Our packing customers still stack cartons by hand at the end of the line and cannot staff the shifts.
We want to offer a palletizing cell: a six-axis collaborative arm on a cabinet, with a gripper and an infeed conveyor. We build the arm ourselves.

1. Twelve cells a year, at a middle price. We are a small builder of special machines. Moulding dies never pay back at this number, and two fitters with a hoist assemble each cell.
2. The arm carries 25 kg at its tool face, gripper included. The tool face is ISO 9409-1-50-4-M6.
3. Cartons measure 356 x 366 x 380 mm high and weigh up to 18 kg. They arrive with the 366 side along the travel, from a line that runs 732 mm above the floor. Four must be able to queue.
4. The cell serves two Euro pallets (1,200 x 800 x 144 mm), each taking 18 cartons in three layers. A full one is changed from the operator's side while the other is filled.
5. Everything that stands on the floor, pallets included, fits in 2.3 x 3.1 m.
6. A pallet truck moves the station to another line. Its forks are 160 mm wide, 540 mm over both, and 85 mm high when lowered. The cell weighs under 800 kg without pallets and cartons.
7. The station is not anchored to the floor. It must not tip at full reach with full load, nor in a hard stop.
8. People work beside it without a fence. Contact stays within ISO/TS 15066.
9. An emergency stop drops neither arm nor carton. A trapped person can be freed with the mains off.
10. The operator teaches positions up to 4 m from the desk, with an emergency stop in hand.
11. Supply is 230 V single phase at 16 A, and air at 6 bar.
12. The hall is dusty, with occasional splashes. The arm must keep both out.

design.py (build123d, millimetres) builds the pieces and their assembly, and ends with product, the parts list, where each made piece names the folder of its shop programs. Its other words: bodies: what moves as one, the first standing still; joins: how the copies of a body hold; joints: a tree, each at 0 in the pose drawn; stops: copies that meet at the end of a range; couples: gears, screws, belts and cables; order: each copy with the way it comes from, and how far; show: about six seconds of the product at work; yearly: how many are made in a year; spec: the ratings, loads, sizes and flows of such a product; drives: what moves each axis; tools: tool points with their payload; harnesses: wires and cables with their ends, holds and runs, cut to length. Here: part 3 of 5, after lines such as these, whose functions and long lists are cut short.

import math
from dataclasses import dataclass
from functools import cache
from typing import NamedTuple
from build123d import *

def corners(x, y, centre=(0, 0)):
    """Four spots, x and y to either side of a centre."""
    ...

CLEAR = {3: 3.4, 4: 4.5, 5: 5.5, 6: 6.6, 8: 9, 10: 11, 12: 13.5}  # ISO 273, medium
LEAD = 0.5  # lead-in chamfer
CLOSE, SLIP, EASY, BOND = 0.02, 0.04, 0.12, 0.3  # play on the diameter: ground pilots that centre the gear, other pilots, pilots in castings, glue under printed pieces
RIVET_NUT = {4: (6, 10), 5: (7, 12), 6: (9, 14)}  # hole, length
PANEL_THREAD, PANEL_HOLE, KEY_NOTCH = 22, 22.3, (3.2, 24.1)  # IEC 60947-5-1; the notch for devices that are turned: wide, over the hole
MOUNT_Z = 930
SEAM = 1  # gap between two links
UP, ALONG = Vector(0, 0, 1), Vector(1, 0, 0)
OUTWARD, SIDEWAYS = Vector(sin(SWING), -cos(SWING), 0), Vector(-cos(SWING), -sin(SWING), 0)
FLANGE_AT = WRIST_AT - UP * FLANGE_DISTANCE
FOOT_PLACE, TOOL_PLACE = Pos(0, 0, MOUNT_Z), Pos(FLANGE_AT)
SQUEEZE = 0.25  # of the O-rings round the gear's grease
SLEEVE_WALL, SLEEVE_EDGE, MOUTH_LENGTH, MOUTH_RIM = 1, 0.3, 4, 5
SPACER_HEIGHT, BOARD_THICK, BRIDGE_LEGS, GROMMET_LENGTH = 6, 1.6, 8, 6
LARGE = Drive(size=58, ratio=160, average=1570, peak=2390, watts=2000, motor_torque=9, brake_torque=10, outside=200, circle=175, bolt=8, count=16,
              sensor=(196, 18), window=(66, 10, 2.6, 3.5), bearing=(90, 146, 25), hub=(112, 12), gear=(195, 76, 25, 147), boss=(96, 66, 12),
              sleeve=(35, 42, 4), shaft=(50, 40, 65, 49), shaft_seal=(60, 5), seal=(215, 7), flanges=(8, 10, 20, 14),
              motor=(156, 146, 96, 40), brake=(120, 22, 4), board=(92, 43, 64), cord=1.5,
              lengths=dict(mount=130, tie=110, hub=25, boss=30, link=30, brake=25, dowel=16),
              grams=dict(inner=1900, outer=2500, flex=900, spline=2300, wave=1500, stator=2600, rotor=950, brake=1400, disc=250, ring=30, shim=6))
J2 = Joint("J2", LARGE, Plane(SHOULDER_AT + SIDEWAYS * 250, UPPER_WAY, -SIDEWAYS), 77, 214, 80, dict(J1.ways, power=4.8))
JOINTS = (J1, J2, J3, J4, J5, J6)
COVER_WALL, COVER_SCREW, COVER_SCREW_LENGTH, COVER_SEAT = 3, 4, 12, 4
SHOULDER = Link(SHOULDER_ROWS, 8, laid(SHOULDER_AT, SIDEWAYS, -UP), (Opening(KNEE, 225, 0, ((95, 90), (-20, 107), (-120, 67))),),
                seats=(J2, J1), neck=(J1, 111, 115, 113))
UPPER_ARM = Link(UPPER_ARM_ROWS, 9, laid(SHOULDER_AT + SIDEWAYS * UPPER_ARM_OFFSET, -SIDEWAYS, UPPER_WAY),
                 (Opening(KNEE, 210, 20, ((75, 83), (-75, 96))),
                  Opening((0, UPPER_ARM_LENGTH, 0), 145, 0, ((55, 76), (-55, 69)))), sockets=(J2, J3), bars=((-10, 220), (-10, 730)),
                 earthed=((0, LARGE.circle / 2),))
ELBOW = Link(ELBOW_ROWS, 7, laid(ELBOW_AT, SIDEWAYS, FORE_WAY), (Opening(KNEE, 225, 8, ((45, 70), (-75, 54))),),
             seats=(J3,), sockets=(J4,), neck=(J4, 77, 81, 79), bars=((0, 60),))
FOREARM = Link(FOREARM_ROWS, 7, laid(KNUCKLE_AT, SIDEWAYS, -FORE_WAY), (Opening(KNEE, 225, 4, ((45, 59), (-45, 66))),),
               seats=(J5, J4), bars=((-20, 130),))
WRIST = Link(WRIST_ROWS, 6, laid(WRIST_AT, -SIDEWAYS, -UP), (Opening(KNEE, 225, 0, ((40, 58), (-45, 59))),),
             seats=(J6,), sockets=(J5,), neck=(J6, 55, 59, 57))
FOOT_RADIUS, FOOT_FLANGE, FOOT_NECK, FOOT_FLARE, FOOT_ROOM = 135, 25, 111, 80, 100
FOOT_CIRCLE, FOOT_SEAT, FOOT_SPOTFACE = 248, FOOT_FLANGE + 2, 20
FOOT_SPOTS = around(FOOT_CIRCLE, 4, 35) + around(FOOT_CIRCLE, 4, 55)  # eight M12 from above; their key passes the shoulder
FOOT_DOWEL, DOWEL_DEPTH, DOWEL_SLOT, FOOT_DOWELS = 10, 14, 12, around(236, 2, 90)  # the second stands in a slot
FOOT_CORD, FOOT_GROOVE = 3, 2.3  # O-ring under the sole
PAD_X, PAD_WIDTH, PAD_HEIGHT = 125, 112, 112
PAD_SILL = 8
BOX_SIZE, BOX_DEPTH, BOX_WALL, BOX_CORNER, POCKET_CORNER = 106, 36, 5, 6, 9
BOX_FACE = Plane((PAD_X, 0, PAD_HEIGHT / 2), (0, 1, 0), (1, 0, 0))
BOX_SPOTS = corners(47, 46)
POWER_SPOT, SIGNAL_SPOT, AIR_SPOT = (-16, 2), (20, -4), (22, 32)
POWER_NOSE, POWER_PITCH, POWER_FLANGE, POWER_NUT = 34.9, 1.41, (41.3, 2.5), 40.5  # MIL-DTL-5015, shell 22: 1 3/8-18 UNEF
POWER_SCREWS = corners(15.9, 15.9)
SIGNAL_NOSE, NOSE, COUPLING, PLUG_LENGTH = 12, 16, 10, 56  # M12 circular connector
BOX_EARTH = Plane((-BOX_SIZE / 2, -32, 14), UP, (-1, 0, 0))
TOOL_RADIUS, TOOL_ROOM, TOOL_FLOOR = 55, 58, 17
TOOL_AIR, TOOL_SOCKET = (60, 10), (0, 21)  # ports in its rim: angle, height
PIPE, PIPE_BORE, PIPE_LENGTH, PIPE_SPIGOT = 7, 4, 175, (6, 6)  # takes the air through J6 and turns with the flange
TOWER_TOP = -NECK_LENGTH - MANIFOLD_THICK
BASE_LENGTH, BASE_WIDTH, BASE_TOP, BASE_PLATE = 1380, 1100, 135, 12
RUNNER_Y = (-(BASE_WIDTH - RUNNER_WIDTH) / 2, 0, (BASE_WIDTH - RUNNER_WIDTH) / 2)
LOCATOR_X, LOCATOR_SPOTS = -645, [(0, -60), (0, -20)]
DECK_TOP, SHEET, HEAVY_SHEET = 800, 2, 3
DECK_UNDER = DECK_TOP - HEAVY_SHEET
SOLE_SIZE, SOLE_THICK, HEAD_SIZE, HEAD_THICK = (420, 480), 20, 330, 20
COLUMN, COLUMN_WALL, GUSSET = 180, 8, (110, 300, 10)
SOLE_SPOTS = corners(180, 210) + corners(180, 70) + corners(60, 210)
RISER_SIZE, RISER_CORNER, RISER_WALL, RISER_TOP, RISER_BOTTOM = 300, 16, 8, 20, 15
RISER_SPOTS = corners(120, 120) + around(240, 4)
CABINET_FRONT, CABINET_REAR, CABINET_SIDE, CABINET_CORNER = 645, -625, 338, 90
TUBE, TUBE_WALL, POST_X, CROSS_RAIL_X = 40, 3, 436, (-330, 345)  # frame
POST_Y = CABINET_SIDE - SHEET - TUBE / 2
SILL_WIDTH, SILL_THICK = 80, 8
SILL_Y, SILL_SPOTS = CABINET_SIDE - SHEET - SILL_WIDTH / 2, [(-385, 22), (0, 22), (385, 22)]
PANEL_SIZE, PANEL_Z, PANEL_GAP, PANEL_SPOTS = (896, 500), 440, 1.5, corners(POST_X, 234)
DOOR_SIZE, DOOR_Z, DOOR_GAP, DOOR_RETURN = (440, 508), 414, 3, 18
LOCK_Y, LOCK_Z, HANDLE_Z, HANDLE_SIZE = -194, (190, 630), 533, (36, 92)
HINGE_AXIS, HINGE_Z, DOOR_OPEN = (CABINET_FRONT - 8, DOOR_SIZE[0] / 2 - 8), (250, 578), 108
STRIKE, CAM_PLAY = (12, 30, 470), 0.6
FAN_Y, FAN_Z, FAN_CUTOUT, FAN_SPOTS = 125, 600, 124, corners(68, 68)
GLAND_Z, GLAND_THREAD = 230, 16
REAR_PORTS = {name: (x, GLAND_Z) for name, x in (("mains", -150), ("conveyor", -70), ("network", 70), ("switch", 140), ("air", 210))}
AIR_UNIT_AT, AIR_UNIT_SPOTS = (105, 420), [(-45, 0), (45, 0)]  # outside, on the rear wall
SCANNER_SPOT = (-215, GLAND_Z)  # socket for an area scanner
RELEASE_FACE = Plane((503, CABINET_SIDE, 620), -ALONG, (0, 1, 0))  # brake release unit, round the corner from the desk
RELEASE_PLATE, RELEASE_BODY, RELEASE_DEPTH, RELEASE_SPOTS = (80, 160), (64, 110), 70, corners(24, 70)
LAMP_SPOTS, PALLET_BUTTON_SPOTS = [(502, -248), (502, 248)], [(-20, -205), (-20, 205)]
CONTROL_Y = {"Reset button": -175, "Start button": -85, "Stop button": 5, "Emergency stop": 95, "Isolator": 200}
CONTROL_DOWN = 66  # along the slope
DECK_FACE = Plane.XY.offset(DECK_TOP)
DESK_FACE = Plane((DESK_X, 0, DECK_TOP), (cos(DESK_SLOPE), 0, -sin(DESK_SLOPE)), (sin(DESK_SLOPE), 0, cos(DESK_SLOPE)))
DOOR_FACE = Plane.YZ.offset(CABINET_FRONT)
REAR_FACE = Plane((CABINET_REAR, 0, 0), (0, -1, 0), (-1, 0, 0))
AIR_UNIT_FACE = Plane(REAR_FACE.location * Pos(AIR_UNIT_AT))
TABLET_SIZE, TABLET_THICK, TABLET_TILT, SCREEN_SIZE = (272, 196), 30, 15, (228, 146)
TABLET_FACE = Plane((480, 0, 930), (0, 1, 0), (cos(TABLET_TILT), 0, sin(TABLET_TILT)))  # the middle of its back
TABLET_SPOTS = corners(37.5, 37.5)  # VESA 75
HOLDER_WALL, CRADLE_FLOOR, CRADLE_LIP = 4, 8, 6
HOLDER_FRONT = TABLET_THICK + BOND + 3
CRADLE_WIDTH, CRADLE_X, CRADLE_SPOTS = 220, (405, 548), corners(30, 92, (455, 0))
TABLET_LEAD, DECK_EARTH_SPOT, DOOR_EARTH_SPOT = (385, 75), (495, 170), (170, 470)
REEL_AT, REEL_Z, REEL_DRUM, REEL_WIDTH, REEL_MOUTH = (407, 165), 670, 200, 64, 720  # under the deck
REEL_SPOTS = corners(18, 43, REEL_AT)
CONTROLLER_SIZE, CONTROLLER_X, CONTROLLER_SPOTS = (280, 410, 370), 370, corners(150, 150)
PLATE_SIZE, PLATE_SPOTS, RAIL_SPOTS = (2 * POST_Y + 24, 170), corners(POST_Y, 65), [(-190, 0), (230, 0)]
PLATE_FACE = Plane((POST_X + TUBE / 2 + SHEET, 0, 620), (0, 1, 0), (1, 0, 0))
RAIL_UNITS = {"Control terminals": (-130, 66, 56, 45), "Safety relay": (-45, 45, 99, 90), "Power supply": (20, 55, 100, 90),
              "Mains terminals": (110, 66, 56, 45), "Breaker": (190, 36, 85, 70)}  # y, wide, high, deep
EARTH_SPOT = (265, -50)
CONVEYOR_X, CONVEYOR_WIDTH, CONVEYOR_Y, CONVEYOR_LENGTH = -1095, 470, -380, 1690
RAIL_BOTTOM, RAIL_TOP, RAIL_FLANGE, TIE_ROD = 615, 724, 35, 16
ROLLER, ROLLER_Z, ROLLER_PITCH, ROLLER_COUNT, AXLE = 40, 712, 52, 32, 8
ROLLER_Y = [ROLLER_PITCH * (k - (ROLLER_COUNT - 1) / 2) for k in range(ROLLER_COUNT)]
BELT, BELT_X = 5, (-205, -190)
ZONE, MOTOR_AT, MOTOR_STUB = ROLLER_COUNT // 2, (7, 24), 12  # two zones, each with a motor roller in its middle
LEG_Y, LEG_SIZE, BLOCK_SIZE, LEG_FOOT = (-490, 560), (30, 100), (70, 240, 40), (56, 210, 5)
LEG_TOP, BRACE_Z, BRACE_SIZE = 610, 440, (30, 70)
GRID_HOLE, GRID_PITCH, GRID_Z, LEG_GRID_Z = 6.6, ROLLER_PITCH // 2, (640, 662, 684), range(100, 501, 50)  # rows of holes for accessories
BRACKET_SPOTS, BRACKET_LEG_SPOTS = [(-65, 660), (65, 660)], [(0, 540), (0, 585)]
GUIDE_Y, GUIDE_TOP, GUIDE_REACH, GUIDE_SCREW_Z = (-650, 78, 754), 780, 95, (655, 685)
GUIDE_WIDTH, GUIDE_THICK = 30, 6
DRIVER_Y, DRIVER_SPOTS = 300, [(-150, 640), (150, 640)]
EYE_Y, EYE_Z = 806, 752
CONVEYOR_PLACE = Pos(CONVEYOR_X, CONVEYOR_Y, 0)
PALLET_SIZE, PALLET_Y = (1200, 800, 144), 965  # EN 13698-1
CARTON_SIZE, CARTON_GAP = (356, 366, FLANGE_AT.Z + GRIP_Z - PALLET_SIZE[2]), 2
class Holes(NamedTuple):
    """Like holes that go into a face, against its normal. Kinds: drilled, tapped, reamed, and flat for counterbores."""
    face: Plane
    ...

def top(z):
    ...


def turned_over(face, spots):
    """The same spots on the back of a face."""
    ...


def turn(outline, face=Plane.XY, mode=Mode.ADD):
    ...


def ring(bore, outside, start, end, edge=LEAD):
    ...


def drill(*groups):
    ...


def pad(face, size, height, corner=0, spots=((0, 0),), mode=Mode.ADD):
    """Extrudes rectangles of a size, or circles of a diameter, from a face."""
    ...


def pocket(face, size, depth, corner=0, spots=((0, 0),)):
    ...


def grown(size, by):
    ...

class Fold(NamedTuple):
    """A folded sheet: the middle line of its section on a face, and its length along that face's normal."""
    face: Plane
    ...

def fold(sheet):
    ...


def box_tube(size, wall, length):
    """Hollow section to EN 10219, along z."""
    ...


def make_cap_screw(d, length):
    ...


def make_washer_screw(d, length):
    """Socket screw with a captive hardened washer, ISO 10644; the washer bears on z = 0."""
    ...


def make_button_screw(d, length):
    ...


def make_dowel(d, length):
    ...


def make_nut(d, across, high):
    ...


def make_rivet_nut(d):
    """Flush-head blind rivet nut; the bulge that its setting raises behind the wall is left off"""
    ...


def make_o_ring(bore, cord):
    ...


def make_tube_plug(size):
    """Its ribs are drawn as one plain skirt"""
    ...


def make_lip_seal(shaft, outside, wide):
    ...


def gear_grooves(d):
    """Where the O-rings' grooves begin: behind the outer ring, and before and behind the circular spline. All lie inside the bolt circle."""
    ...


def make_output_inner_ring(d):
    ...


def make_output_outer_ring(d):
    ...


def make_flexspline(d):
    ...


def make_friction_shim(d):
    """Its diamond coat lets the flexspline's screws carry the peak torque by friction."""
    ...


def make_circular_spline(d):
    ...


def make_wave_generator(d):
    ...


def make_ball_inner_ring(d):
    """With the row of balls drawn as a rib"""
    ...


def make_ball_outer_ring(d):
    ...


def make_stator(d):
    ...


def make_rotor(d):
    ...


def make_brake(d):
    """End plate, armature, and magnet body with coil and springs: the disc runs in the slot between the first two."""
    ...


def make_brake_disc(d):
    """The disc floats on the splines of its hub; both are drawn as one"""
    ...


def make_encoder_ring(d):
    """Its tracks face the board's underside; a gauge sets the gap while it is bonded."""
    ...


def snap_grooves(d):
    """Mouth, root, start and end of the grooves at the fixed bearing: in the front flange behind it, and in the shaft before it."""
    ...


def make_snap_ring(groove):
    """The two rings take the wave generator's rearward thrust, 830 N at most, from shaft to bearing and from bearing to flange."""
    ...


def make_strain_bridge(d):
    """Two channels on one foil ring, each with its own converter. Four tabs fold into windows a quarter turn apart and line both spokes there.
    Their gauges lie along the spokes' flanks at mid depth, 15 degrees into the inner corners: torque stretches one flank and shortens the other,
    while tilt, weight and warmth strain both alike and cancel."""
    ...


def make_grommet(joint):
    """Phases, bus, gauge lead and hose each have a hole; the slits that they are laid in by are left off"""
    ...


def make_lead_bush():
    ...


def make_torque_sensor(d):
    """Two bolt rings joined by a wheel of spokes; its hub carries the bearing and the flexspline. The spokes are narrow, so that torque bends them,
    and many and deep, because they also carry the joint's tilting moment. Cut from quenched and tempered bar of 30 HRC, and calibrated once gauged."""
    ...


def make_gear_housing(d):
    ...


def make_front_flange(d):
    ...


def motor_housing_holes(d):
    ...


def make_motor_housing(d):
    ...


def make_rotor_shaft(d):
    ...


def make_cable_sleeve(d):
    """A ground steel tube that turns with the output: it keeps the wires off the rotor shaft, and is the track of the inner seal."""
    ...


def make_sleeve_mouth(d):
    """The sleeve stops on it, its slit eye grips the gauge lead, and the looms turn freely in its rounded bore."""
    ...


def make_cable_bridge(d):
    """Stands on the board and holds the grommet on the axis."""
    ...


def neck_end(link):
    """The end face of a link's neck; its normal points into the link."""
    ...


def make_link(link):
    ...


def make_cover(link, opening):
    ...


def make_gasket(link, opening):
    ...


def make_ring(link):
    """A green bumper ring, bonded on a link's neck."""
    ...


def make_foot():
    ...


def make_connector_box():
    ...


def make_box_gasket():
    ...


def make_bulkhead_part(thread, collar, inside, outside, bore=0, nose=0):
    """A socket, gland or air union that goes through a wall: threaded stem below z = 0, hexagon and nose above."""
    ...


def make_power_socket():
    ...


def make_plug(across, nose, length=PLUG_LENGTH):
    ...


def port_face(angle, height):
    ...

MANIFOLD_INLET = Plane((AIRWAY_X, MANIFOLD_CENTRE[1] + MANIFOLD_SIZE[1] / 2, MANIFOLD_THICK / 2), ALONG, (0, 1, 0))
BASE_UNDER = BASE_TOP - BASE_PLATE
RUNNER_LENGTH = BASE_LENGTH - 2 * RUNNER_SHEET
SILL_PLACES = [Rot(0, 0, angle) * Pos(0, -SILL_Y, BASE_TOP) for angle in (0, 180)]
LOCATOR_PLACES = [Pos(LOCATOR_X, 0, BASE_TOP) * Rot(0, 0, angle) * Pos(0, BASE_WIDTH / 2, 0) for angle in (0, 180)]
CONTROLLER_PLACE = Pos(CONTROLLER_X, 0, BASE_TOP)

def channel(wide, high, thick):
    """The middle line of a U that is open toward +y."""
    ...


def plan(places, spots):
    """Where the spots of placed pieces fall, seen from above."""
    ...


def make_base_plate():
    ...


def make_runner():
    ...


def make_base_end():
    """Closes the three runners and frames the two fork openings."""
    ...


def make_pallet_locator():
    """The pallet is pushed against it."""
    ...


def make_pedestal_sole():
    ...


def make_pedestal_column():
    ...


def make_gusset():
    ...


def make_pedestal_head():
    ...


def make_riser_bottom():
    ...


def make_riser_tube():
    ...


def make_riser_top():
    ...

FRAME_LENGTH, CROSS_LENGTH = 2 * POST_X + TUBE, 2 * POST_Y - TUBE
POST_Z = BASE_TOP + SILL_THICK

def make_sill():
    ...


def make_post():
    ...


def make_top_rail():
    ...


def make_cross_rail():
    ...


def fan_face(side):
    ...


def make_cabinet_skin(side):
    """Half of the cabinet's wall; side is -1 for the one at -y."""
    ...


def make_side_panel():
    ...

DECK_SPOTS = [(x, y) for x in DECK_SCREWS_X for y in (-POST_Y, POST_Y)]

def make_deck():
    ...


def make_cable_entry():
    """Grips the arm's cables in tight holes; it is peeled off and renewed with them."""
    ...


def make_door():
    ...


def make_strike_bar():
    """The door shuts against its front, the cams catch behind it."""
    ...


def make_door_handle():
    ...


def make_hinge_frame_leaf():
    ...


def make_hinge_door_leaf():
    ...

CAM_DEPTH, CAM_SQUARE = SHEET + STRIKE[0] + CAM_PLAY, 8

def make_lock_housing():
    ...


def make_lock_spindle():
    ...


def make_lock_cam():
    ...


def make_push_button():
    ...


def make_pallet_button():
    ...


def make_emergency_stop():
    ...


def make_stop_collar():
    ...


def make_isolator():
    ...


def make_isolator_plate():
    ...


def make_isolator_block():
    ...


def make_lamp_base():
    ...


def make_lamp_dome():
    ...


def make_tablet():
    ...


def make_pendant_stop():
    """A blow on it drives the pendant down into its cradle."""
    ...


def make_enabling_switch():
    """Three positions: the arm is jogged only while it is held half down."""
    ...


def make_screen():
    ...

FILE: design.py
def make_tablet_holder():
    """A pocket that is open at the top; its lips lie over the tablet's lower and side edges."""
    front = TABLET_THICK + BOND
    with BuildPart() as holder:
        pad(top(-HOLDER_WALL), grown(TABLET_SIZE, HOLDER_WALL), HOLDER_FRONT + HOLDER_WALL, 14 + HOLDER_WALL)
        pocket(top(front), grown(TABLET_SIZE, BOND), front, 14)
        pocket(top(HOLDER_FRONT), (TABLET_SIZE[0] - 16, TABLET_SIZE[1]), HOLDER_FRONT - front, 6, [(0, 16)])
        split(bisect_by=Plane.ZX.offset(60), keep=Keep.BOTTOM)
        drill(Holes(Plane.XY, TABLET_SPOTS, CLEAR[4], HOLDER_WALL))
    return holder.part

def make_cradle():
    """A wedge, open at the back: the pendant leans on its slope, behind the lip of its ledge, and lifts off."""
    def on_slope(height, out):
        return tuple(TABLET_FACE.from_local_coords((0, height, out)))[::2]

    (rear, front), ledge, wall = CRADLE_X, -TABLET_SIZE[1] / 2 - HOLDER_WALL, HOLDER_WALL
    lip = HOLDER_FRONT + 1
    with BuildPart() as cradle:
        with BuildSketch(Plane.XZ):
            Polygon((rear, DECK_TOP), (front, DECK_TOP), on_slope(ledge + CRADLE_LIP, lip + 3), on_slope(ledge + CRADLE_LIP, lip + 1), on_slope(ledge, lip),
                    on_slope(ledge, -wall), on_slope(52, -wall), on_slope(52, -3 * wall),
                    (rear + 45, DECK_TOP + 70), (rear, DECK_TOP + 35), align=None)
        extrude(amount=CRADLE_WIDTH / 2, both=True)
        with BuildSketch(Plane.XZ):
            Polygon((rear - 1, DECK_TOP + CRADLE_FLOOR), (front - wall, DECK_TOP + CRADLE_FLOOR), on_slope(ledge - wall, lip - 2),
                    on_slope(ledge - wall, -2 * wall), on_slope(60, -2 * wall), (rear - 1, DECK_TOP + 200), align=None)
        extrude(amount=CRADLE_WIDTH / 2 - wall, both=True, mode=Mode.SUBTRACT)
        pocket(TABLET_FACE.offset(-wall), (10, 104), 2.5, spots=[(x, 8) for x, _ in TABLET_SPOTS[::2]])  # the pendant's screw heads slide here
        drill(Holes(DECK_FACE.offset(CRADLE_FLOOR), CRADLE_SPOTS, CLEAR[5], CRADLE_FLOOR))
    return cradle.part


def make_pendant_reel():
    """Pays the pendant's lead out through the deck, and draws it back."""
    with BuildPart() as reel:
        pad(Plane.YZ.offset(REEL_AT[0] - REEL_WIDTH / 2), REEL_DRUM, REEL_WIDTH, spots=[(REEL_AT[1], REEL_Z)])
        fillet(reel.edges().filter_by(GeomType.CIRCLE), 6)
        pad(top(REEL_Z), (40, 60), DECK_UNDER - REEL_Z, 4, [REEL_AT])
        pad(top(DECK_UNDER), (REEL_WIDTH, 106), -HEAVY_SHEET, 4, [REEL_AT])
        pad(top(REEL_Z), 18, REEL_MOUTH - REEL_Z, spots=[TABLET_LEAD])
        drill(Holes(top(DECK_UNDER), REEL_SPOTS, CLEAR[5], HEAVY_SHEET))
    return reel.part


def make_louvre(depth):
    """A filter grille; with a deep body it holds the fan."""
    with BuildPart() as louvre:
        pad(Plane.XY, (150, 150), 6, 6)
        pad(Plane.XY, (FAN_CUTOUT - 1, FAN_CUTOUT - 1), -depth, 4)
        pocket(Plane.XY, 116, depth)
        pocket(top(6), (110, 6), 6, spots=[(0, 11 * k) for k in range(-4, 5)])
        drill(Holes(top(6), FAN_SPOTS, CLEAR[4], 6))
    return louvre.part


def make_controller():
    """With its feet fore and aft it slides out through the door."""
    deep, wide, high = CONTROLLER_SIZE
    with BuildPart() as controller:
        pad(Plane.XY, (deep, wide), high, 4)
        pad(Plane.XY, (deep + 38, wide - 40), HEAVY_SHEET, 4)
        pocket(Plane.YZ.offset(deep / 2), (150, 5), 2, spots=[(y, 50 + 14 * k) for y in (-95, 95) for k in range(6)])
        drill(Holes(top(HEAVY_SHEET), CONTROLLER_SPOTS, CLEAR[6], HEAVY_SHEET))
    return controller.part


def make_brake_release():
    """From the top: key switch, axis selector and hold-to-run button. Its two sockets face down."""
    with BuildPart() as unit:
        pad(Plane.XY, RELEASE_PLATE, SHEET, 5)
        pad(Plane.XY, RELEASE_BODY, -RELEASE_DEPTH, 4)
        pad(top(SHEET), 28, 8, spots=[(0, 38 * k) for k in (-1, 0, 1)])
        pocket(top(SHEET + 8), (2, 10), 6, spots=[(0, 38)])
        pad(top(SHEET + 8), (6, 26), 12, 2)
        pad(top(SHEET + 8), 22, 3, spots=[(0, -38)])
        drill(Holes(top(SHEET), RELEASE_SPOTS, CLEAR[4], SHEET))
    return unit.part


def make_electrical_plate():
    with BuildPart() as plate:
        pad(Plane.XY, PLATE_SIZE, -SHEET, 4)
        drill(Holes(Plane.XY, PLATE_SPOTS, CLEAR[5], SHEET), Holes(Plane.XY, RAIL_SPOTS, RIVET_NUT[4][0], SHEET))
    return plate.part


def make_din_rail():
    """Top-hat rail 35 x 7.5 to EN 60715, along x."""
    (start, _), (end, _) = RAIL_SPOTS
    with BuildPart() as rail:
        with BuildSketch(Plane.YZ.offset(start - 10)):
            Polygon((0, 0), (13.5, 0), (13.5, 6.5), (17.5, 6.5), (17.5, 7.5), (12.5, 7.5), (12.5, 1), (0, 1), align=None)
            mirror(about=Plane.YZ)
        extrude(amount=end - start + 20, dir=ALONG)
        drill(Holes(top(1), RAIL_SPOTS, CLEAR[4], 1))
    return rail.part


def make_rail_unit(name):
    """A housing whose foot hooks behind both lips of the rail."""
    _, wide, high, deep = RAIL_UNITS[name]
    with BuildPart() as unit:
        pad(top(4), (wide, high), 0.7 * deep, 1.5)
        pad(top(4), (wide, 45), deep, 1.5)
        pocket(top(7.5), (wide, 35), 1)
        pocket(top(6.5), (wide, 31), 2.5)
    return unit.part


def make_air_unit():
    """Shut-off valve, filter and regulator on one bracket, with bowl, knob and gauge."""
    with BuildPart() as unit:
        pad(Plane.XY, (106, 30), SHEET, 3)
        pad(top(SHEET), (70, 44), 44, 3)
        pad(Plane.XZ, 36, 85, spots=[(0, 24)])
        pad(Plane.XZ, 28, -60, spots=[(0, 24)])
        pad(top(46), 38, 16)
        drill(Holes(top(SHEET), AIR_UNIT_SPOTS, CLEAR[4], SHEET))
    return unit.part


def make_earth_stud():
    with BuildPart() as stud:
        turn([(0, -1), (5, -1), (5, 0), (2, 0), (2, 10, LEAD), (0, 10)])
    return stud.part


LUG, TOOTHED_WASHER, TIE_MOUNT_HEIGHT = 1, 0.5, 6


def make_toothed_washer():
    """Lies on the ring lug; its teeth are left off"""
    with BuildPart() as washer:
        turn(ring(4.3, 8, LUG, LUG + TOOTHED_WASHER, 0.1))
    return washer.part


def make_tie_mount():
    with BuildPart() as mount:
        pad(Plane.XY, (20, 20), 2, 2)
        pad(Plane.XY, (10, 6), TIE_MOUNT_HEIGHT)
        pocket(top(4), (6, 6), 2)
    return mount.part


# ================================================================ Conveyor: x across, y along, on the floor under its middle
RAIL_X = CONVEYOR_WIDTH / 2
BED_WIDTH = CONVEYOR_WIDTH - 2 * HEAVY_SHEET
STOP_Y = CONVEYOR_LENGTH / 2
TIE_SPOTS = [(y, 640) for y in (-790, 0, 790)]


def rail_fold(side):
    web, low = side * (RAIL_X - HEAVY_SHEET / 2), RAIL_BOTTOM + HEAVY_SHEET / 2
    return Fold(Plane.XZ.offset(-STOP_Y), [(web, RAIL_TOP), (web, low), (side * (RAIL_X - RAIL_FLANGE), low)], CONVEYOR_LENGTH, HEAVY_SHEET, 3)


def on_web(side, spots, out=0):
    """A rail's outer face, with spots given as (y, z)."""
    face = Plane.YZ.offset(side * (RAIL_X + out))
    return (face, spots) if side > 0 else turned_over(face, spots)


LEG_SCREW_SPOTS = [(y + dy, z) for y in LEG_Y for dy, z in BRACKET_SPOTS]
GUIDE_SCREW_SPOTS = [(y, z) for y in GUIDE_Y for z in GUIDE_SCREW_Z]
STOP_SPOTS = [(STOP_Y - 55, 685), (STOP_Y - 25, 685)]
DRIVER_SCREW_SPOTS = [(DRIVER_Y + y, z) for y, z in DRIVER_SPOTS]
MOTOR_SPOTS = [(ROLLER_Y[k], ROLLER_Z) for k in MOTOR_AT]
IDLERS_AT = [k for k in range(ROLLER_COUNT) if k not in MOTOR_AT]
BELTS_AT = [k for k in range(ROLLER_COUNT) if (k + 1) % ZONE]  # each runs on to the next roller


def rail_nut_spots(side):
    return LEG_SCREW_SPOTS + GUIDE_SCREW_SPOTS + STOP_SPOTS + DRIVER_SCREW_SPOTS * (side > 0)


def rail_grid(side):
    """The web is perforated wherever nothing is screwed to it."""
    grid = [(GRID_PITCH * k, z) for k in range(1 - ROLLER_COUNT, ROLLER_COUNT) for z in GRID_Z]
    return [spot for spot in grid if all(math.dist(spot, used) > 2.5 * GRID_HOLE for used in rail_nut_spots(side) + TIE_SPOTS)]


def make_conveyor_rail(side):
    with BuildPart() as rail:
        fold(rail_fold(side))
        drill(Holes(*on_web(side, [(y, ROLLER_Z) for y in ROLLER_Y]), AXLE + 0.5, HEAVY_SHEET), Holes(*on_web(side, TIE_SPOTS), CLEAR[6], HEAVY_SHEET),
              Holes(*on_web(side, rail_nut_spots(side)), RIVET_NUT[6][0], HEAVY_SHEET), Holes(*on_web(side, rail_grid(side)), GRID_HOLE, HEAVY_SHEET))
        if side > 0:
            drill(Holes(*on_web(side, MOTOR_SPOTS), MOTOR_STUB + 0.5, HEAVY_SHEET))
    return rail.part


def cross_tie_holes():
    return [Holes(top(BED_WIDTH), [(0, 0)], 6, 12, "tapped", True), Holes(-Plane.XY, [(0, 0)], 6, 12, "tapped", True)]


def make_cross_tie():
    with BuildPart() as tie:
        pad(Plane.XY, TIE_ROD, BED_WIDTH)
        drill(*cross_tie_holes())
    return tie.part


def make_roller_axle():
    with BuildPart() as axle:
        pad(top(-RAIL_X), AXLE, CONVEYOR_WIDTH)
        for end in (-1, 1):
            pad(top(end * BED_WIDTH / 2), 14, -end * 3)
    return axle.part


def make_motor_roller_axle():
    """A nut on the threaded stub clamps the shoulder to the rail, which takes the motor's torque."""
    with BuildPart() as axle:
        add(make_roller_axle())
        pad(top(BED_WIDTH / 2), 19, -3)
        pad(top(BED_WIDTH / 2), MOTOR_STUB, MOTOR_STUB)
    return axle.part


def make_roller():
    half = BED_WIDTH / 2 - 3.1
    with BuildPart() as roller:
        turn(ring(AXLE + 0.1, ROLLER, -half, half, 1))
        for z in BELT_X:
            turn(ring(ROLLER - 2 * BELT - 2, ROLLER + 4, z - BELT / 2 - 0.5, z + BELT / 2 + 0.5), mode=Mode.SUBTRACT)
    return roller.part


def make_roller_belt():
    groove = ROLLER - 2 * BELT - 2
    with BuildPart() as belt:
        with BuildSketch():
            SlotCenterToCenter(ROLLER_PITCH, groove + 2 * BELT)
            SlotCenterToCenter(ROLLER_PITCH, groove, mode=Mode.SUBTRACT)
        extrude(amount=BELT / 2, both=True)
    return belt.part


LEG_Z = BLOCK_SIZE[2] + LEG_FOOT[2]
LEG_X = RAIL_X - LEG_SIZE[0] / 2
LEG_FOOT_SPOTS = [(0, -80), (0, 80)]


def conveyor_leg_holes():
    row = [(0, z - LEG_Z) for z in LEG_GRID_Z]
    edges = [(Plane.XZ.offset(LEG_SIZE[1] / 2), row), turned_over(Plane.XZ.offset(-LEG_SIZE[1] / 2), row)]
    return [Holes(Plane.YZ.offset(LEG_SIZE[0] / 2), [(y, z - LEG_Z) for y, z in BRACKET_LEG_SPOTS], RIVET_NUT[6][0], TUBE_WALL),
            *(Holes(*edge, GRID_HOLE, TUBE_WALL) for edge in edges)]


def make_conveyor_leg():
    with BuildPart() as leg:
        box_tube(LEG_SIZE, TUBE_WALL, LEG_TOP - LEG_Z)
        drill(*conveyor_leg_holes())
    return leg.part


BRACE_LENGTH = CONVEYOR_WIDTH - 2 * LEG_SIZE[0]


def make_leg_brace():
    with BuildPart() as brace:
        box_tube(BRACE_SIZE, TUBE_WALL, BRACE_LENGTH)
    return brace.part


def make_leg_foot():
    with BuildPart() as foot:
        pad(Plane.XY, LEG_FOOT[:2], LEG_FOOT[2], 5)
        drill(Holes(top(LEG_FOOT[2]), LEG_FOOT_SPOTS, CLEAR[6], LEG_FOOT[2]))
    return foot.part


def packing_block_holes():
    return [Holes(top(BLOCK_SIZE[2]), LEG_FOOT_SPOTS, 4, 28, blind=True)]


def make_packing_block():
    with BuildPart() as block:
        pad(Plane.XY, BLOCK_SIZE[:2], BLOCK_SIZE[2])
        drill(*packing_block_holes())
    return block.part


def make_leg_bracket():
    with BuildPart() as bracket:
        with BuildSketch() as outline:
            Polygon((-48, 520), (48, 520), (48, 560), (90, 620), (90, 698), (-90, 698), (-90, 620), (-48, 560), align=None)
            fillet(outline.vertices(), 6)
        extrude(amount=HEAVY_SHEET)
        drill(Holes(top(HEAVY_SHEET), BRACKET_SPOTS + BRACKET_LEG_SPOTS, CLEAR[6], HEAVY_SHEET))
    return bracket.part


GUIDE_MIDDLE, GUIDE_BOLT_X = GUIDE_TOP - HEAVY_SHEET / 2, RAIL_X - GUIDE_REACH + 20
GUIDE_ARM = Fold(Plane.XZ.offset(-GUIDE_WIDTH / 2),
                 [(RAIL_X + GUIDE_THICK / 2, 640), (RAIL_X + GUIDE_THICK / 2, GUIDE_TOP + GUIDE_THICK / 2), (GUIDE_BOLT_X - 12, GUIDE_TOP + GUIDE_THICK / 2)],
                 GUIDE_WIDTH, GUIDE_THICK, GUIDE_THICK)
NEAR_GUIDE = Fold(Plane.XZ.offset(-GUIDE_Y[-1] - 20),
                  [(RAIL_X - GUIDE_REACH + HEAVY_SHEET / 2, GUIDE_TOP - 32), (RAIL_X - GUIDE_REACH + HEAVY_SHEET / 2, GUIDE_MIDDLE),
                   (GUIDE_BOLT_X + 10, GUIDE_MIDDLE)], STOP_Y + GUIDE_Y[-1] + 20, HEAVY_SHEET, 3)
END_STOP = Fold(Plane((0, STOP_Y + 6, 672), (-1, 0, 0), UP), channel(CONVEYOR_WIDTH + 2 * HEAVY_SHEET, 74, HEAVY_SHEET), GUIDE_TOP - 672, HEAVY_SHEET, 3)
NEAR_GUIDE_SPOTS, FAR_GUIDE_SPOTS = [(GUIDE_BOLT_X, y) for y in GUIDE_Y], [(y, 755) for y in GUIDE_Y]


def make_guide_arm():
    with BuildPart() as arm:
        fold(GUIDE_ARM)
        drill(Holes(*on_web(1, [(0, z) for z in GUIDE_SCREW_Z], GUIDE_THICK), CLEAR[6], GUIDE_THICK))
        pocket(top(GUIDE_TOP + GUIDE_THICK), (48, CLEAR[6]), GUIDE_THICK, 3, [(GUIDE_BOLT_X + 20, 0)])  # sets the lane's width
    return arm.part


def make_near_guide():
    with BuildPart() as guide:
        fold(NEAR_GUIDE)
        drill(Holes(top(GUIDE_TOP), NEAR_GUIDE_SPOTS, RIVET_NUT[6][0], HEAVY_SHEET))
    return guide.part


def make_guide_post():
    with BuildPart() as post:
        pad(Plane.XY, (GUIDE_WIDTH, 170), GUIDE_THICK, 4, [(0, 725)])
        drill(Holes(top(GUIDE_THICK), [(0, z) for z in (*GUIDE_SCREW_Z, FAR_GUIDE_SPOTS[0][1])], CLEAR[6], GUIDE_THICK))
    return post.part


def far_guide_holes():
    return [Holes(top(GUIDE_THICK), FAR_GUIDE_SPOTS, 6, GUIDE_THICK, "tapped")]


def make_far_guide():
    with BuildPart() as guide:
        pad(Plane.XY, (CONVEYOR_LENGTH, 42), GUIDE_THICK, 4, [(0, FAR_GUIDE_SPOTS[0][1])])
        drill(*far_guide_holes())
    return guide.part


def make_end_stop():
    with BuildPart() as stop:
        fold(END_STOP)
        drill(*(Holes(*on_web(side, STOP_SPOTS, HEAVY_SHEET), CLEAR[6], HEAVY_SHEET) for side in (-1, 1)),
              Holes(*on_web(1, [(EYE_Y, EYE_Z)], HEAVY_SHEET), GLAND_THREAD + 0.3, HEAVY_SHEET))
    return stop.part


def make_roller_driver():
    """The motor roller's drive card and terminals, in their box."""
    with BuildPart() as driver:
        pad(Plane.XY, (330, 30), HEAVY_SHEET, 4, [(0, DRIVER_SPOTS[0][1])])
        pad(Plane.XY, (270, 140), 45, 8, [(0, 625)])
        drill(Holes(top(HEAVY_SHEET), DRIVER_SPOTS, CLEAR[6], HEAVY_SHEET))
    return driver.part


# ================================================================ What the cell works on
def make_pallet():
    long, wide, high = PALLET_SIZE
    board, rows = 22, [(-350, 100), (0, 145), (350, 100)]
    along = [(x, 0) for x in (-527.5, 0, 527.5)]
    with BuildPart() as pallet:
        for y, width in rows:
            pad(Plane.XY, (long, width), board, spots=[(0, y)])
            pad(top(board), (145, width), high - 3 * board, spots=[(x, y) for x, _ in along])
        pad(top(high - 2 * board), (145, wide), board, spots=along)
        pad(top(high - board), (long, 145), board, spots=[(0, y) for y in (-327.5, 0, 327.5)])
        pad(top(high - board), (long, 100), board, spots=[(0, y) for y in (-164, 164)])
    return pallet.part


def make_carton():
    with BuildPart() as carton:
        pad(Plane.XY, CARTON_SIZE[:2], CARTON_SIZE[2])
        chamfer(carton.edges(), 2)
        pocket(top(CARTON_SIZE[2]), (CARTON_SIZE[0], 2), 1)  # where the flaps meet
    return carton.part


# ================================================================ Placing
def at(face, spots, part, place=Location()):
    return [place * face.location * Pos(spot) * part for spot in spots]


def in_drives(drives, part, depths=(0,)):
    """A part in each cartridge of these sizes."""
    return [joint.face.offset(z).location * part for joint in JOINTS if joint.drive in drives for z in depths]


def screw_circles(d):
    """For each screw circle of a cartridge: thread, where the heads bear, spots, and whether they go in from the front."""
    return {"mount": (d.bolt, d.z_heads, d.mount_spots, True), "tie": (d.bolt, d.z_heads, d.tie_spots, True),
            "hub": (d.bolt, d.z_recess, d.hub_spots, True), "boss": (d.boss[2], d.z_hub + d.boss[2], d.boss_spots, False),
            "link": (d.bolt, -d.flanges[3], d.link_spots, True), "brake": (d.brake[2], d.z_spacer - d.brake[2] - 0.5, d.brake_spots, False)}


def drive_screws(d, circle):
    thread, z, spots, from_front = screw_circles(d)[circle]
    faces = [joint.face.offset(z) for joint in JOINTS if joint.drive is d]
    screw = (make_washer_screw if circle == "link" else make_cap_screw)(thread, d.lengths[circle])
    return [copy for face in faces for copy in at(*(turned_over(face, spots) if from_front else (face, spots)), screw)]


def drive_dowels(d):
    """One clocks the driven link on the sensor, one the cartridge in its seat."""
    length = d.lengths["dowel"]
    return [copy for joint in JOINTS if joint.drive is d for z in (-d.bolt, d.z_seat + d.bolt - length)
            for copy in at(joint.face.offset(z), [d.dowel_spot], make_dowel(d.bolt, length))]


def output_seals(d):
    return [joint.face.offset(joint.proud - SEAM - d.seal[1]).location * make_lip_seal(d.outside, *d.seal) for joint in JOINTS if joint.drive is d]


def sleeve_seals(d):
    """Their lips face the grease."""
    return [(-joint.face.offset(d.z_shaft + d.sleeve[2])).location * make_lip_seal(*d.sleeve) for joint in JOINTS if joint.drive is d]


def shaft_seals(d):
    """Pressed in from the gear's side, with their lips to the grease."""
    return [(-joint.face.offset(d.z_flange + d.shaft_seal[1])).location * make_lip_seal(d.shaft[0], *d.shaft_seal) for joint in JOINTS if joint.drive is d]


def grease_rings(d, bore, grooves):
    return in_drives([d], make_o_ring(bore + 1, d.cord), [start + d.cord * (1 - SQUEEZE) / 2 for start in grooves])


def grommeted(joint):
    return joint.face.offset(joint.drive.z_grommet).location * make_grommet(joint)


def lead_bushes():
    bush = make_lead_bush()
    return [copy for joint in JOINTS for copy in at(*motor_housing_holes(joint.drive)[-1][:2], bush, joint.face.location)]


def board_screws():
    return [copy for joint in JOINTS for copy in at(joint.face.offset(joint.drive.z_grommet + GROMMET_LENGTH), joint.drive.board_spots, make_cap_screw(3, 30))]


def covered(link, k=0):
    return link.place * make_cover(link, link.openings[k])


def gasketed(link, k=0):
    return link.place * link.openings[k].face.location * make_gasket(link, link.openings[k])


def ringed(link):
    return link.place * neck_end(link).location * make_ring(link)


def on_webs(spots, out, part, sides=(-1, 1)):
    return [copy for side in sides for copy in at(*on_web(side, spots, out), part, CONVEYOR_PLACE)]


def spread(places, part):
    return [place * part for place in places]


def seats(host, face, spots, place=Location()):
    return [(host, Plane(place * face.location * Pos(spot))) for spot in spots]


def seated(listed, part):
    return [face.location * part for _, face in listed]


def carton_place(corner, i, j, k):
    long, wide, high = CARTON_SIZE
    return Pos(corner[0] - (i + 0.5) * (long + CARTON_GAP), corner[1] + math.copysign((j + 0.5) * (wide + CARTON_GAP), corner[1]), PALLET_SIZE[2] + k * high)


COVERS = {"Shoulder": (SHOULDER, 0), "Upper arm root": (UPPER_ARM, 0), "Upper arm end": (UPPER_ARM, 1), "Elbow": (ELBOW, 0), "Forearm": (FOREARM, 0), "Wrist": (WRIST, 0)}
BOX_LID = Plane(FOOT_PLACE * BOX_FACE.offset(BOX_DEPTH).location)
TOOL_AIR_FACE, TOOL_PLUG_FACE = (Plane(TOOL_PLACE * port_face(*port).location) for port in (TOOL_AIR, TOOL_SOCKET))
UNION_FACE = Plane(FLANGE_AT + UP * (TOOL_FLOOR + PIPE_LENGTH), -SIDEWAYS, UP)  # its port faces J5
INLET_FACE = Plane(TOOL_PLACE * Pos(0, 0, TOWER_TOP) * MANIFOLD_INLET.location)
PANEL_PLACES = [Rot(0, 0, angle) * Pos(0, 0, PANEL_Z) * Plane.XZ.offset(CABINET_SIDE - SHEET).location for angle in (0, 180)]
LOCK_SPOTS = [(LOCK_Y, z) for z in LOCK_Z]
DESK_SPOTS = {name: (CONTROL_DOWN, y) for name, y in CONTROL_Y.items()}
*GLAND_SPOTS, AIR_INLET = REAR_PORTS.values()
EYE_FACE = Plane(CONVEYOR_PLACE * Plane.YZ.offset(RAIL_X + HEAVY_SHEET).location * Pos(EYE_Y, EYE_Z))
ROLLER_PLACES = [CONVEYOR_PLACE * Plane.YZ.location * Pos(y, ROLLER_Z) for y in ROLLER_Y]
LEG_PLACES = [CONVEYOR_PLACE * Pos(0, y, 0) * Rot(0, 0, angle) * Pos(LEG_X, 0, 0) for y in LEG_Y for angle in (0, 180)]
ARM_EARTH = Plane(FOOT_PLACE * BOX_FACE.location * BOX_EARTH.location)
UPPER_ARM_EARTH = -Plane(J2.face.offset(-LARGE.flanges[3]).location * Pos(UPPER_ARM.earthed[0]))
EARTH_STUDS = {
    "Electrical plate-1": Plane(PLATE_FACE.offset(1).location * Pos(EARTH_SPOT)), "Deck-1": Plane((*DECK_EARTH_SPOT, DECK_UNDER - 1), (0, 1, 0), -UP),
    "Post-4": Plane((POST_X + TUBE / 2 + 1, POST_Y, DOOR_EARTH_SPOT[1] - 30), (0, 1, 0), ALONG),
    "Door-1": Plane((CABINET_FRONT - SHEET - 1, *DOOR_EARTH_SPOT), UP, -ALONG)}
RIVET_NUT_SEATS = {  # what each is set in, and its face
    4: [*seats("Left skin-1", fan_face(-1), FAN_SPOTS), *seats("Right skin-1", fan_face(1), FAN_SPOTS),
        *seats("Electrical plate-1", PLATE_FACE, RAIL_SPOTS), *seats("Left skin-1", AIR_UNIT_FACE, AIR_UNIT_SPOTS),
        *seats("Right skin-1", RELEASE_FACE, RELEASE_SPOTS)],
    5: [*seats("Post-1", Plane.XY, PANEL_SPOTS[:2], PANEL_PLACES[0]), *seats("Post-3", Plane.XY, PANEL_SPOTS[2:], PANEL_PLACES[0]),
        *seats("Post-4", Plane.XY, PANEL_SPOTS[:2], PANEL_PLACES[1]), *seats("Post-2", Plane.XY, PANEL_SPOTS[2:], PANEL_PLACES[1]),
        *seats("Post-3", PLATE_FACE.offset(-SHEET), PLATE_SPOTS[:2]), *seats("Post-4", PLATE_FACE.offset(-SHEET), PLATE_SPOTS[2:]),
        *seats("Top rail-1", top(DECK_UNDER), DECK_SPOTS[::2]), *seats("Top rail-2", top(DECK_UNDER), DECK_SPOTS[1::2])],
    6: [*seats("Far rail-1", *on_web(-1, rail_nut_spots(-1)), CONVEYOR_PLACE), *seats("Near rail-1", *on_web(1, rail_nut_spots(1)), CONVEYOR_PLACE),
        *seats("Near guide-1", top(GUIDE_TOP), NEAR_GUIDE_SPOTS, CONVEYOR_PLACE),
        *(seat for k, place in enumerate(LEG_PLACES) for seat in seats(f"Conveyor leg-{k + 1}", Plane.YZ.offset(LEG_SIZE[0] / 2), BRACKET_LEG_SPOTS, place))]}
RAIL_ENDS = [(f"Top rail-{1 + (y > 0)}", Plane((x, y, DECK_UNDER - TUBE / 2), UP, (x, 0, 0))) for x, y in corners(FRAME_LENGTH / 2, POST_Y)]
RAIL_UNDER, POST_INSIDE = DECK_UNDER - TUBE, POST_Y - TUBE / 2
TIE_MOUNTS = [  # what each sticks on, and its face, with x along the cable
    *(("Cross rail-2", Plane((CROSS_RAIL_X[1], y, RAIL_UNDER), (0, 1, 0), -UP)) for y in (-230, -90, 200)),
    *((post, Plane((x, POST_INSIDE, z), ALONG, (0, -1, 0))) for post, x, z in (("Post-2", -POST_X, 300), ("Post-4", POST_X, 400))),
    *((f"Cross rail-{k + 1}", Plane((CROSS_RAIL_X[k], y, RAIL_UNDER), ALONG, -UP))
      for k, y in ((0, -135), (1, -160), (0, -105), (1, -125), (0, -170), (0, -205), (0, -240))),
    *(("Near rail-1", Plane((CONVEYOR_X + RAIL_X, CONVEYOR_Y + y, z), (0, 1, 0), ALONG)) for y, z in ((-200, 670), (690, 700))),
    *(("Post-4", Plane((POST_X, POST_INSIDE, z), ALONG, (0, -1, 0))) for z in (460, 435)),
    ("Cross rail-1", Plane((CROSS_RAIL_X[0], 180, RAIL_UNDER), ALONG, -UP)),
    *(("Foot-1", Plane((PAD_X - 12, y, MOUNT_Z + PAD_SILL), ALONG, UP)) for y in (-10.5, 10.5))]

if __name__ == "__main__":
    assembly = Compound(children=[
        Pos(0, 0, BASE_UNDER) * make_base_plate(),  # Base plate-1
        *spread([Pos(0, y, 0) for y in RUNNER_Y], make_runner()),  # Runner
        *spread([Rot(0, 0, angle) * Plane.YZ.offset(RUNNER_LENGTH / 2).location for angle in (0, 180)], make_base_end()),  # Base end
        *spread(LOCATOR_PLACES, make_pallet_locator()),  # Pallet locator
        *at(top(BASE_TOP + SILL_THICK), plan(SILL_PLACES, SILL_SPOTS) + plan(LOCATOR_PLACES, LOCATOR_SPOTS), make_cap_screw(8, 20)),  # Base screw
        Pos(0, 0, BASE_TOP) * make_pedestal_sole(),  # Pedestal sole-1
        Pos(0, 0, BASE_TOP + SOLE_THICK) * make_pedestal_column(),  # Pedestal column-1
        *spread([Rot(0, 0, angle) * Pos(COLUMN / 2, GUSSET[2] / 2, BASE_TOP + SOLE_THICK) * Plane.XZ.location for angle in range(0, 360, 90)], make_gusset()),  # Gusset
        Pos(0, 0, DECK_UNDER - HEAD_THICK) * make_pedestal_head(),  # Pedestal head-1
        *at(top(BASE_TOP + SOLE_THICK), SOLE_SPOTS, make_washer_screw(12, 35)),  # Pedestal screw
        *at(*turned_over(top(DECK_UNDER - HEAD_THICK), RISER_SPOTS), make_washer_screw(12, 35)),  # Pedestal screw
        Pos(0, 0, DECK_UNDER) * make_riser_bottom(),  # Riser bottom-1
        Pos(0, 0, DECK_UNDER + RISER_BOTTOM) * make_riser_tube(),  # Riser tube-1

        Pos(0, 0, MOUNT_Z - RISER_TOP) * make_riser_top(),  # Riser top-1
        *spread(SILL_PLACES, make_sill()),  # Sill
        *at(top(POST_Z), corners(POST_X, POST_Y), make_post()),  # Post
        *spread([Pos(FRAME_LENGTH / 2, y, DECK_UNDER - TUBE / 2) * Rot(0, -90, 0) for y in (-POST_Y, POST_Y)], make_top_rail()),  # Top rail
        *at(Plane.XZ.offset(-CROSS_LENGTH / 2), [(x, DECK_UNDER - TUBE / 2) for x in CROSS_RAIL_X], make_cross_rail()),  # Cross rail
        *seated(RAIL_ENDS, make_tube_plug((TUBE, TUBE))),  # Rail plug
        *seated(RIVET_NUT_SEATS[4], make_rivet_nut(4)),  # Rivet nut M4
        *seated(RIVET_NUT_SEATS[5], make_rivet_nut(5)),  # Rivet nut M5
        *seated(RIVET_NUT_SEATS[6], make_rivet_nut(6)),  # Rivet nut M6
        Pos() * make_cabinet_skin(-1),  # Left skin-1
        Pos() * make_cabinet_skin(1),  # Right skin-1
        *spread(PANEL_PLACES, make_side_panel()),  # Side panel
        *[copy for place in PANEL_PLACES for copy in at(top(SHEET), PANEL_SPOTS, make_button_screw(5, 16), place)],  # Panel screw
        *at(DECK_FACE, DECK_SPOTS, make_button_screw(5, 16)),  # Panel screw
        *at(PLATE_FACE, PLATE_SPOTS, make_button_screw(5, 16)),  # Panel screw
        Pos() * make_deck(),  # Deck-1
        *seated(EARTH_STUDS.items(), make_earth_stud()),  # Earth stud
        *spread([face.location for face in (*EARTH_STUDS.values(), ARM_EARTH, UPPER_ARM_EARTH)], make_toothed_washer()),  # Toothed washer
        *spread([face.offset(LUG + TOOTHED_WASHER).location for face in EARTH_STUDS.values()], make_nut(4, 7, 3.2)),  # Earth nut
        DECK_FACE.location * make_cable_entry(),  # Cable entry-1
        Pos() * make_door(),  # Door-1
        Pos(CABINET_FRONT - SHEET - STRIKE[0] / 2, 6 - (DOOR_SIZE[0] + STRIKE[1]) / 2, DOOR_Z - STRIKE[2] / 2) * make_strike_bar(),  # Strike bar-1
        DOOR_FACE.location * Pos(LOCK_Y, HANDLE_Z) * make_door_handle(),  # Door handle-1
        *spread([Pos(*HINGE_AXIS, z) for z in HINGE_Z], make_hinge_frame_leaf()),  # Hinge frame leaf
        *spread([Pos(*HINGE_AXIS, z) for z in HINGE_Z], make_hinge_door_leaf()),  # Hinge door leaf
        *at(DOOR_FACE, LOCK_SPOTS, make_lock_housing()),  # Lock housing
        *at(DOOR_FACE, LOCK_SPOTS, make_lock_spindle()),  # Lock spindle
        *at(DOOR_FACE.offset(-CAM_DEPTH - HEAVY_SHEET), LOCK_SPOTS, make_lock_cam()),  # Lock cam
        *at(*turned_over(DOOR_FACE.offset(-CAM_DEPTH - HEAVY_SHEET), LOCK_SPOTS), make_button_screw(6, 10)),  # Cam screw
        *at(*turned_over(DOOR_FACE.offset(-SHEET), LOCK_SPOTS), make_nut(PANEL_THREAD, 27, 5)),  # Panel nut
        *at(*turned_over(DECK_FACE.offset(-HEAVY_SHEET), LAMP_SPOTS + PALLET_BUTTON_SPOTS), make_nut(PANEL_THREAD, 27, 5)),  # Panel nut
        *at(*turned_over(DESK_FACE.offset(-HEAVY_SHEET), list(DESK_SPOTS.values())[:-1]), make_nut(PANEL_THREAD, 27, 5)),  # Panel nut
        DESK_FACE.location * Pos(DESK_SPOTS["Reset button"]) * make_push_button(),  # Reset button-1
        DESK_FACE.location * Pos(DESK_SPOTS["Start button"]) * make_push_button(),  # Start button-1
        DESK_FACE.location * Pos(DESK_SPOTS["Stop button"]) * make_push_button(),  # Stop button-1
        DESK_FACE.location * Pos(DESK_SPOTS["Emergency stop"]) * make_stop_collar(),  # Stop collar-1
        DESK_FACE.offset(2).location * Pos(DESK_SPOTS["Emergency stop"]) * make_emergency_stop(),  # Emergency stop-1
        DESK_FACE.location * Pos(DESK_SPOTS["Isolator"]) * make_isolator_plate(),  # Isolator plate-1
        DESK_FACE.offset(6).location * Pos(DESK_SPOTS["Isolator"]) * make_isolator(),  # Isolator-1
        DESK_FACE.offset(-HEAVY_SHEET).location * Pos(DESK_SPOTS["Isolator"]) * make_isolator_block(),  # Isolator block-1
        *at(DECK_FACE, LAMP_SPOTS, make_lamp_base()),  # Lamp base
        *at(DECK_FACE, LAMP_SPOTS, make_lamp_dome()),  # Lamp dome
        *at(DECK_FACE, PALLET_BUTTON_SPOTS, make_pallet_button()),  # Pallet button
        Pos() * make_cradle(),  # Cradle-1
        TABLET_FACE.location * make_tablet_holder(),  # Tablet holder-1
        TABLET_FACE.location * make_tablet(),  # Tablet-1
        TABLET_FACE.location * make_screen(),  # Screen-1
        TABLET_FACE.location * make_pendant_stop(),  # Pendant stop-1
        TABLET_FACE.location * make_enabling_switch(),  # Enabling switch-1
        *at(*turned_over(TABLET_FACE.offset(-HOLDER_WALL), TABLET_SPOTS), make_button_screw(4, 12)),  # Tablet screw
        *at(*turned_over(top(DECK_UNDER), CRADLE_SPOTS), make_button_screw(5, 16)),  # Cradle screw
        *at(DECK_FACE.offset(CRADLE_FLOOR), CRADLE_SPOTS, make_nut(5, 8, 4.7)),  # Cradle nut
        Pos() * make_pendant_reel(),  # Pendant reel-1
        *at(DECK_FACE, REEL_SPOTS, make_button_screw(5, 12)),  # Reel screw
        *at(*turned_over(top(DECK_UNDER - HEAVY_SHEET), REEL_SPOTS), make_nut(5, 8, 4.7)),  # Reel nut
        fan_face(-1).location * make_louvre(55),  # Fan-1
        fan_face(1).location * make_louvre(18),  # Outlet filter-1
        *[copy for side in (-1, 1) for copy in at(fan_face(side).offset(6), FAN_SPOTS, make_button_screw(4, 16))],  # Fan screw
        *at(PLATE_FACE.offset(1), RAIL_SPOTS, make_button_screw(4, 12)),  # Fitting screw
        *at(AIR_UNIT_FACE.offset(SHEET), AIR_UNIT_SPOTS, make_button_screw(4, 12)),  # Fitting screw
        *at(RELEASE_FACE.offset(SHEET), RELEASE_SPOTS, make_button_screw(4, 12)),  # Fitting screw
        RELEASE_FACE.location * make_brake_release(),  # Brake release unit-1
        REAR_FACE.location * Pos(SCANNER_SPOT) * make_bulkhead_part(GLAND_THREAD, 19, 9, NOSE),  # Scanner socket-1
        *at(REAR_FACE, GLAND_SPOTS, make_bulkhead_part(GLAND_THREAD, 20, 9, 20, 8.5)),  # Cable gland
        *at(DECK_FACE, [TABLET_LEAD], make_bulkhead_part(GLAND_THREAD, 20, 9, 6, 11)),  # Pendant bush
        *at(REAR_FACE, [AIR_INLET], make_bulkhead_part(GLAND_THREAD, 19, 12, 12, 4)),  # Air union
        *at(BOX_LID, [AIR_SPOT], make_bulkhead_part(GLAND_THREAD, 19, 12, 12, 4)),  # Air union
        *at(*turned_over(REAR_FACE.offset(-SHEET), [*GLAND_SPOTS, AIR_INLET]), make_nut(GLAND_THREAD, 20, 4)),  # Gland nut
        *at(*turned_over(top(DECK_UNDER), [TABLET_LEAD]), make_nut(GLAND_THREAD, 20, 4)),  # Gland nut
        *at(*turned_over(BOX_LID.offset(-BOX_WALL), [AIR_SPOT, SIGNAL_SPOT]), make_nut(GLAND_THREAD, 20, 4)),  # Gland nut
        *at(*turned_over(EYE_FACE.offset(-HEAVY_SHEET), [(0, 0)]), make_nut(GLAND_THREAD, 20, 4)),  # Gland nut
        *at(*turned_over(REAR_FACE.offset(-SHEET), [SCANNER_SPOT]), make_nut(GLAND_THREAD, 20, 4)),  # Gland nut
        CONTROLLER_PLACE * make_controller(),  # Controller-1
        *at(top(HEAVY_SHEET), CONTROLLER_SPOTS, make_cap_screw(6, 12), CONTROLLER_PLACE),  # Controller screw
        PLATE_FACE.location * make_electrical_plate(),  # Electrical plate-1
        PLATE_FACE.location * make_din_rail(),  # DIN rail-1
        PLATE_FACE.location * Pos(RAIL_UNITS["Control terminals"][0], 0) * make_rail_unit("Control terminals"),  # Control terminals-1
        PLATE_FACE.location * Pos(RAIL_UNITS["Mains terminals"][0], 0) * make_rail_unit("Mains terminals"),  # Mains terminals-1
        PLATE_FACE.location * Pos(RAIL_UNITS["Safety relay"][0], 0) * make_rail_unit("Safety relay"),  # Safety relay-1
        PLATE_FACE.location * Pos(RAIL_UNITS["Power supply"][0], 0) * make_rail_unit("Power supply"),  # Power supply-1
        PLATE_FACE.location * Pos(RAIL_UNITS["Breaker"][0], 0) * make_rail_unit("Breaker"),  # Breaker-1
        AIR_UNIT_FACE.location * make_air_unit(),  # Air unit-1
        *spread([face.location for _, face in TIE_MOUNTS], make_tie_mount()),  # Tie mount
        FOOT_PLACE * make_foot(),  # Foot-1
        FOOT_PLACE * Pos(0, 0, FOOT_GROOVE / 2) * make_o_ring(2 * FOOT_ROOM, FOOT_CORD),  # Foot O-ring-1
        *at(top(FOOT_SEAT), FOOT_SPOTS, make_cap_screw(12, 45), FOOT_PLACE),  # Foot screw
        *at(top(-13), FOOT_DOWELS, make_dowel(FOOT_DOWEL, 24), FOOT_PLACE),  # Foot dowel
        FOOT_PLACE * BOX_FACE.location * make_connector_box(),  # Connector box-1
        FOOT_PLACE * BOX_FACE.location * make_box_gasket(),  # Box gasket-1
        *at(BOX_LID, BOX_SPOTS, make_cap_screw(4, 45)),  # Box screw
        BOX_LID.location * Pos(POWER_SPOT) * make_power_socket(),  # Power socket-1
        *at(BOX_LID.offset(POWER_FLANGE[1]), plan([Pos(POWER_SPOT)], POWER_SCREWS), make_cap_screw(3, 8)),  # Socket screw
        BOX_LID.location * Pos(SIGNAL_SPOT) * make_bulkhead_part(GLAND_THREAD, 19, 9, NOSE, nose=SIGNAL_NOSE),  # Signal socket-1
        BOX_LID.offset(NOSE - COUPLING).location * Pos(POWER_SPOT) * make_plug(POWER_NUT, POWER_NOSE),  # Power plug-1
        BOX_LID.offset(NOSE - COUPLING).location * Pos(SIGNAL_SPOT) * make_plug(17, SIGNAL_NOSE),  # Signal plug-1
        *spread([face.offset(LUG + TOOTHED_WASHER).location for face in (ARM_EARTH, UPPER_ARM_EARTH)], make_button_screw(4, 8)),  # Earth screw
        SHOULDER.place * make_link(SHOULDER),  # Shoulder-1
        UPPER_ARM.place * make_link(UPPER_ARM),  # Upper arm-1
        ELBOW.place * make_link(ELBOW),  # Elbow-1
        FOREARM.place * make_link(FOREARM),  # Forearm-1
        WRIST.place * make_link(WRIST),  # Wrist-1
        covered(SHOULDER),  # Shoulder cover-1
        covered(UPPER_ARM),  # Upper arm root cover-1
        covered(UPPER_ARM, 1),  # Upper arm end cover-1
        covered(ELBOW),  # Elbow cover-1
        covered(FOREARM),  # Forearm cover-1
        covered(WRIST),  # Wrist cover-1
        gasketed(SHOULDER),  # Shoulder gasket-1
        gasketed(UPPER_ARM),  # Upper arm root gasket-1
        gasketed(UPPER_ARM, 1),  # Upper arm end gasket-1
        gasketed(ELBOW),  # Elbow gasket-1
        gasketed(FOREARM),  # Forearm gasket-1
        gasketed(WRIST),  # Wrist gasket-1
        *[copy for link, k in COVERS.values() for copy in at(link.openings[k].face.offset(COVER_SEAT), link.openings[k].spots,
                                                             make_cap_screw(COVER_SCREW, COVER_SCREW_LENGTH), link.place)],  # Cover screw
        ringed(SHOULDER),  # Shoulder ring-1
        ringed(ELBOW),  # Elbow ring-1
        ringed(WRIST),  # Wrist ring-1
        *in_drives([LARGE], make_output_inner_ring(LARGE)),  # Output inner ring 58
        *in_drives([LARGE], make_output_outer_ring(LARGE)),  # Output outer ring 58
        *in_drives([LARGE], make_torque_sensor(LARGE)),  # Torque sensor 58
        *in_drives([LARGE], make_strain_bridge(LARGE)),  # Strain bridge 58
        *in_drives([LARGE], make_gear_housing(LARGE)),  # Gear housing 58
        *in_drives([LARGE], make_flexspline(LARGE)),  # Flexspline 58
        *in_drives([LARGE], make_friction_shim(LARGE)),  # Friction shim 58
        *in_drives([LARGE], make_circular_spline(LARGE)),  # Circular spline 58
        *in_drives([LARGE], make_wave_generator(LARGE)),  # Wave generator 58
        *in_drives([LARGE], make_front_flange(LARGE)),  # Front flange 58
        *shaft_seals(LARGE),  # Shaft seal 58
        *grease_rings(LARGE, LARGE.pilot, gear_grooves(LARGE)),  # Gear O-ring 58
        *grease_rings(LARGE, LARGE.bearing[0], [LARGE.z_bearing]),  # Hub O-ring 58
        *in_drives([LARGE], make_snap_ring(snap_grooves(LARGE)[0])),  # Bore snap ring 58
        *in_drives([LARGE], make_snap_ring(snap_grooves(LARGE)[1])),  # Shaft snap ring 58
        *in_drives([LARGE], make_ball_inner_ring(LARGE), [LARGE.z_front_ball, LARGE.z_rear_ball]),  # Ball inner ring 58
        *in_drives([LARGE], make_ball_outer_ring(LARGE), [LARGE.z_front_ball, LARGE.z_rear_ball]),  # Ball outer ring 58
        *in_drives([LARGE], make_rotor_shaft(LARGE)),  # Rotor shaft 58
        *in_drives([LARGE], make_rotor(LARGE)),  # Rotor 58
        *in_drives([LARGE], make_stator(LARGE)),  # Stator 58
        *in_drives([LARGE], make_motor_housing(LARGE)),  # Motor housing 58
        *in_drives([LARGE], make_brake(LARGE)),  # Brake 58
        *in_drives([LARGE], make_brake_disc(LARGE)),  # Brake disc 58
        *in_drives([LARGE], make_encoder_ring(LARGE)),  # Encoder ring 58
        *in_drives([LARGE], make_cable_sleeve(LARGE)),  # Cable sleeve 58
        *in_drives([LARGE], make_cable_bridge(LARGE), [LARGE.z_bridge]),  # Cable bridge 58
        *in_drives([LARGE], make_sleeve_mouth(LARGE), [LARGE.z_mouth - MOUTH_LENGTH]),  # Sleeve mouth 58
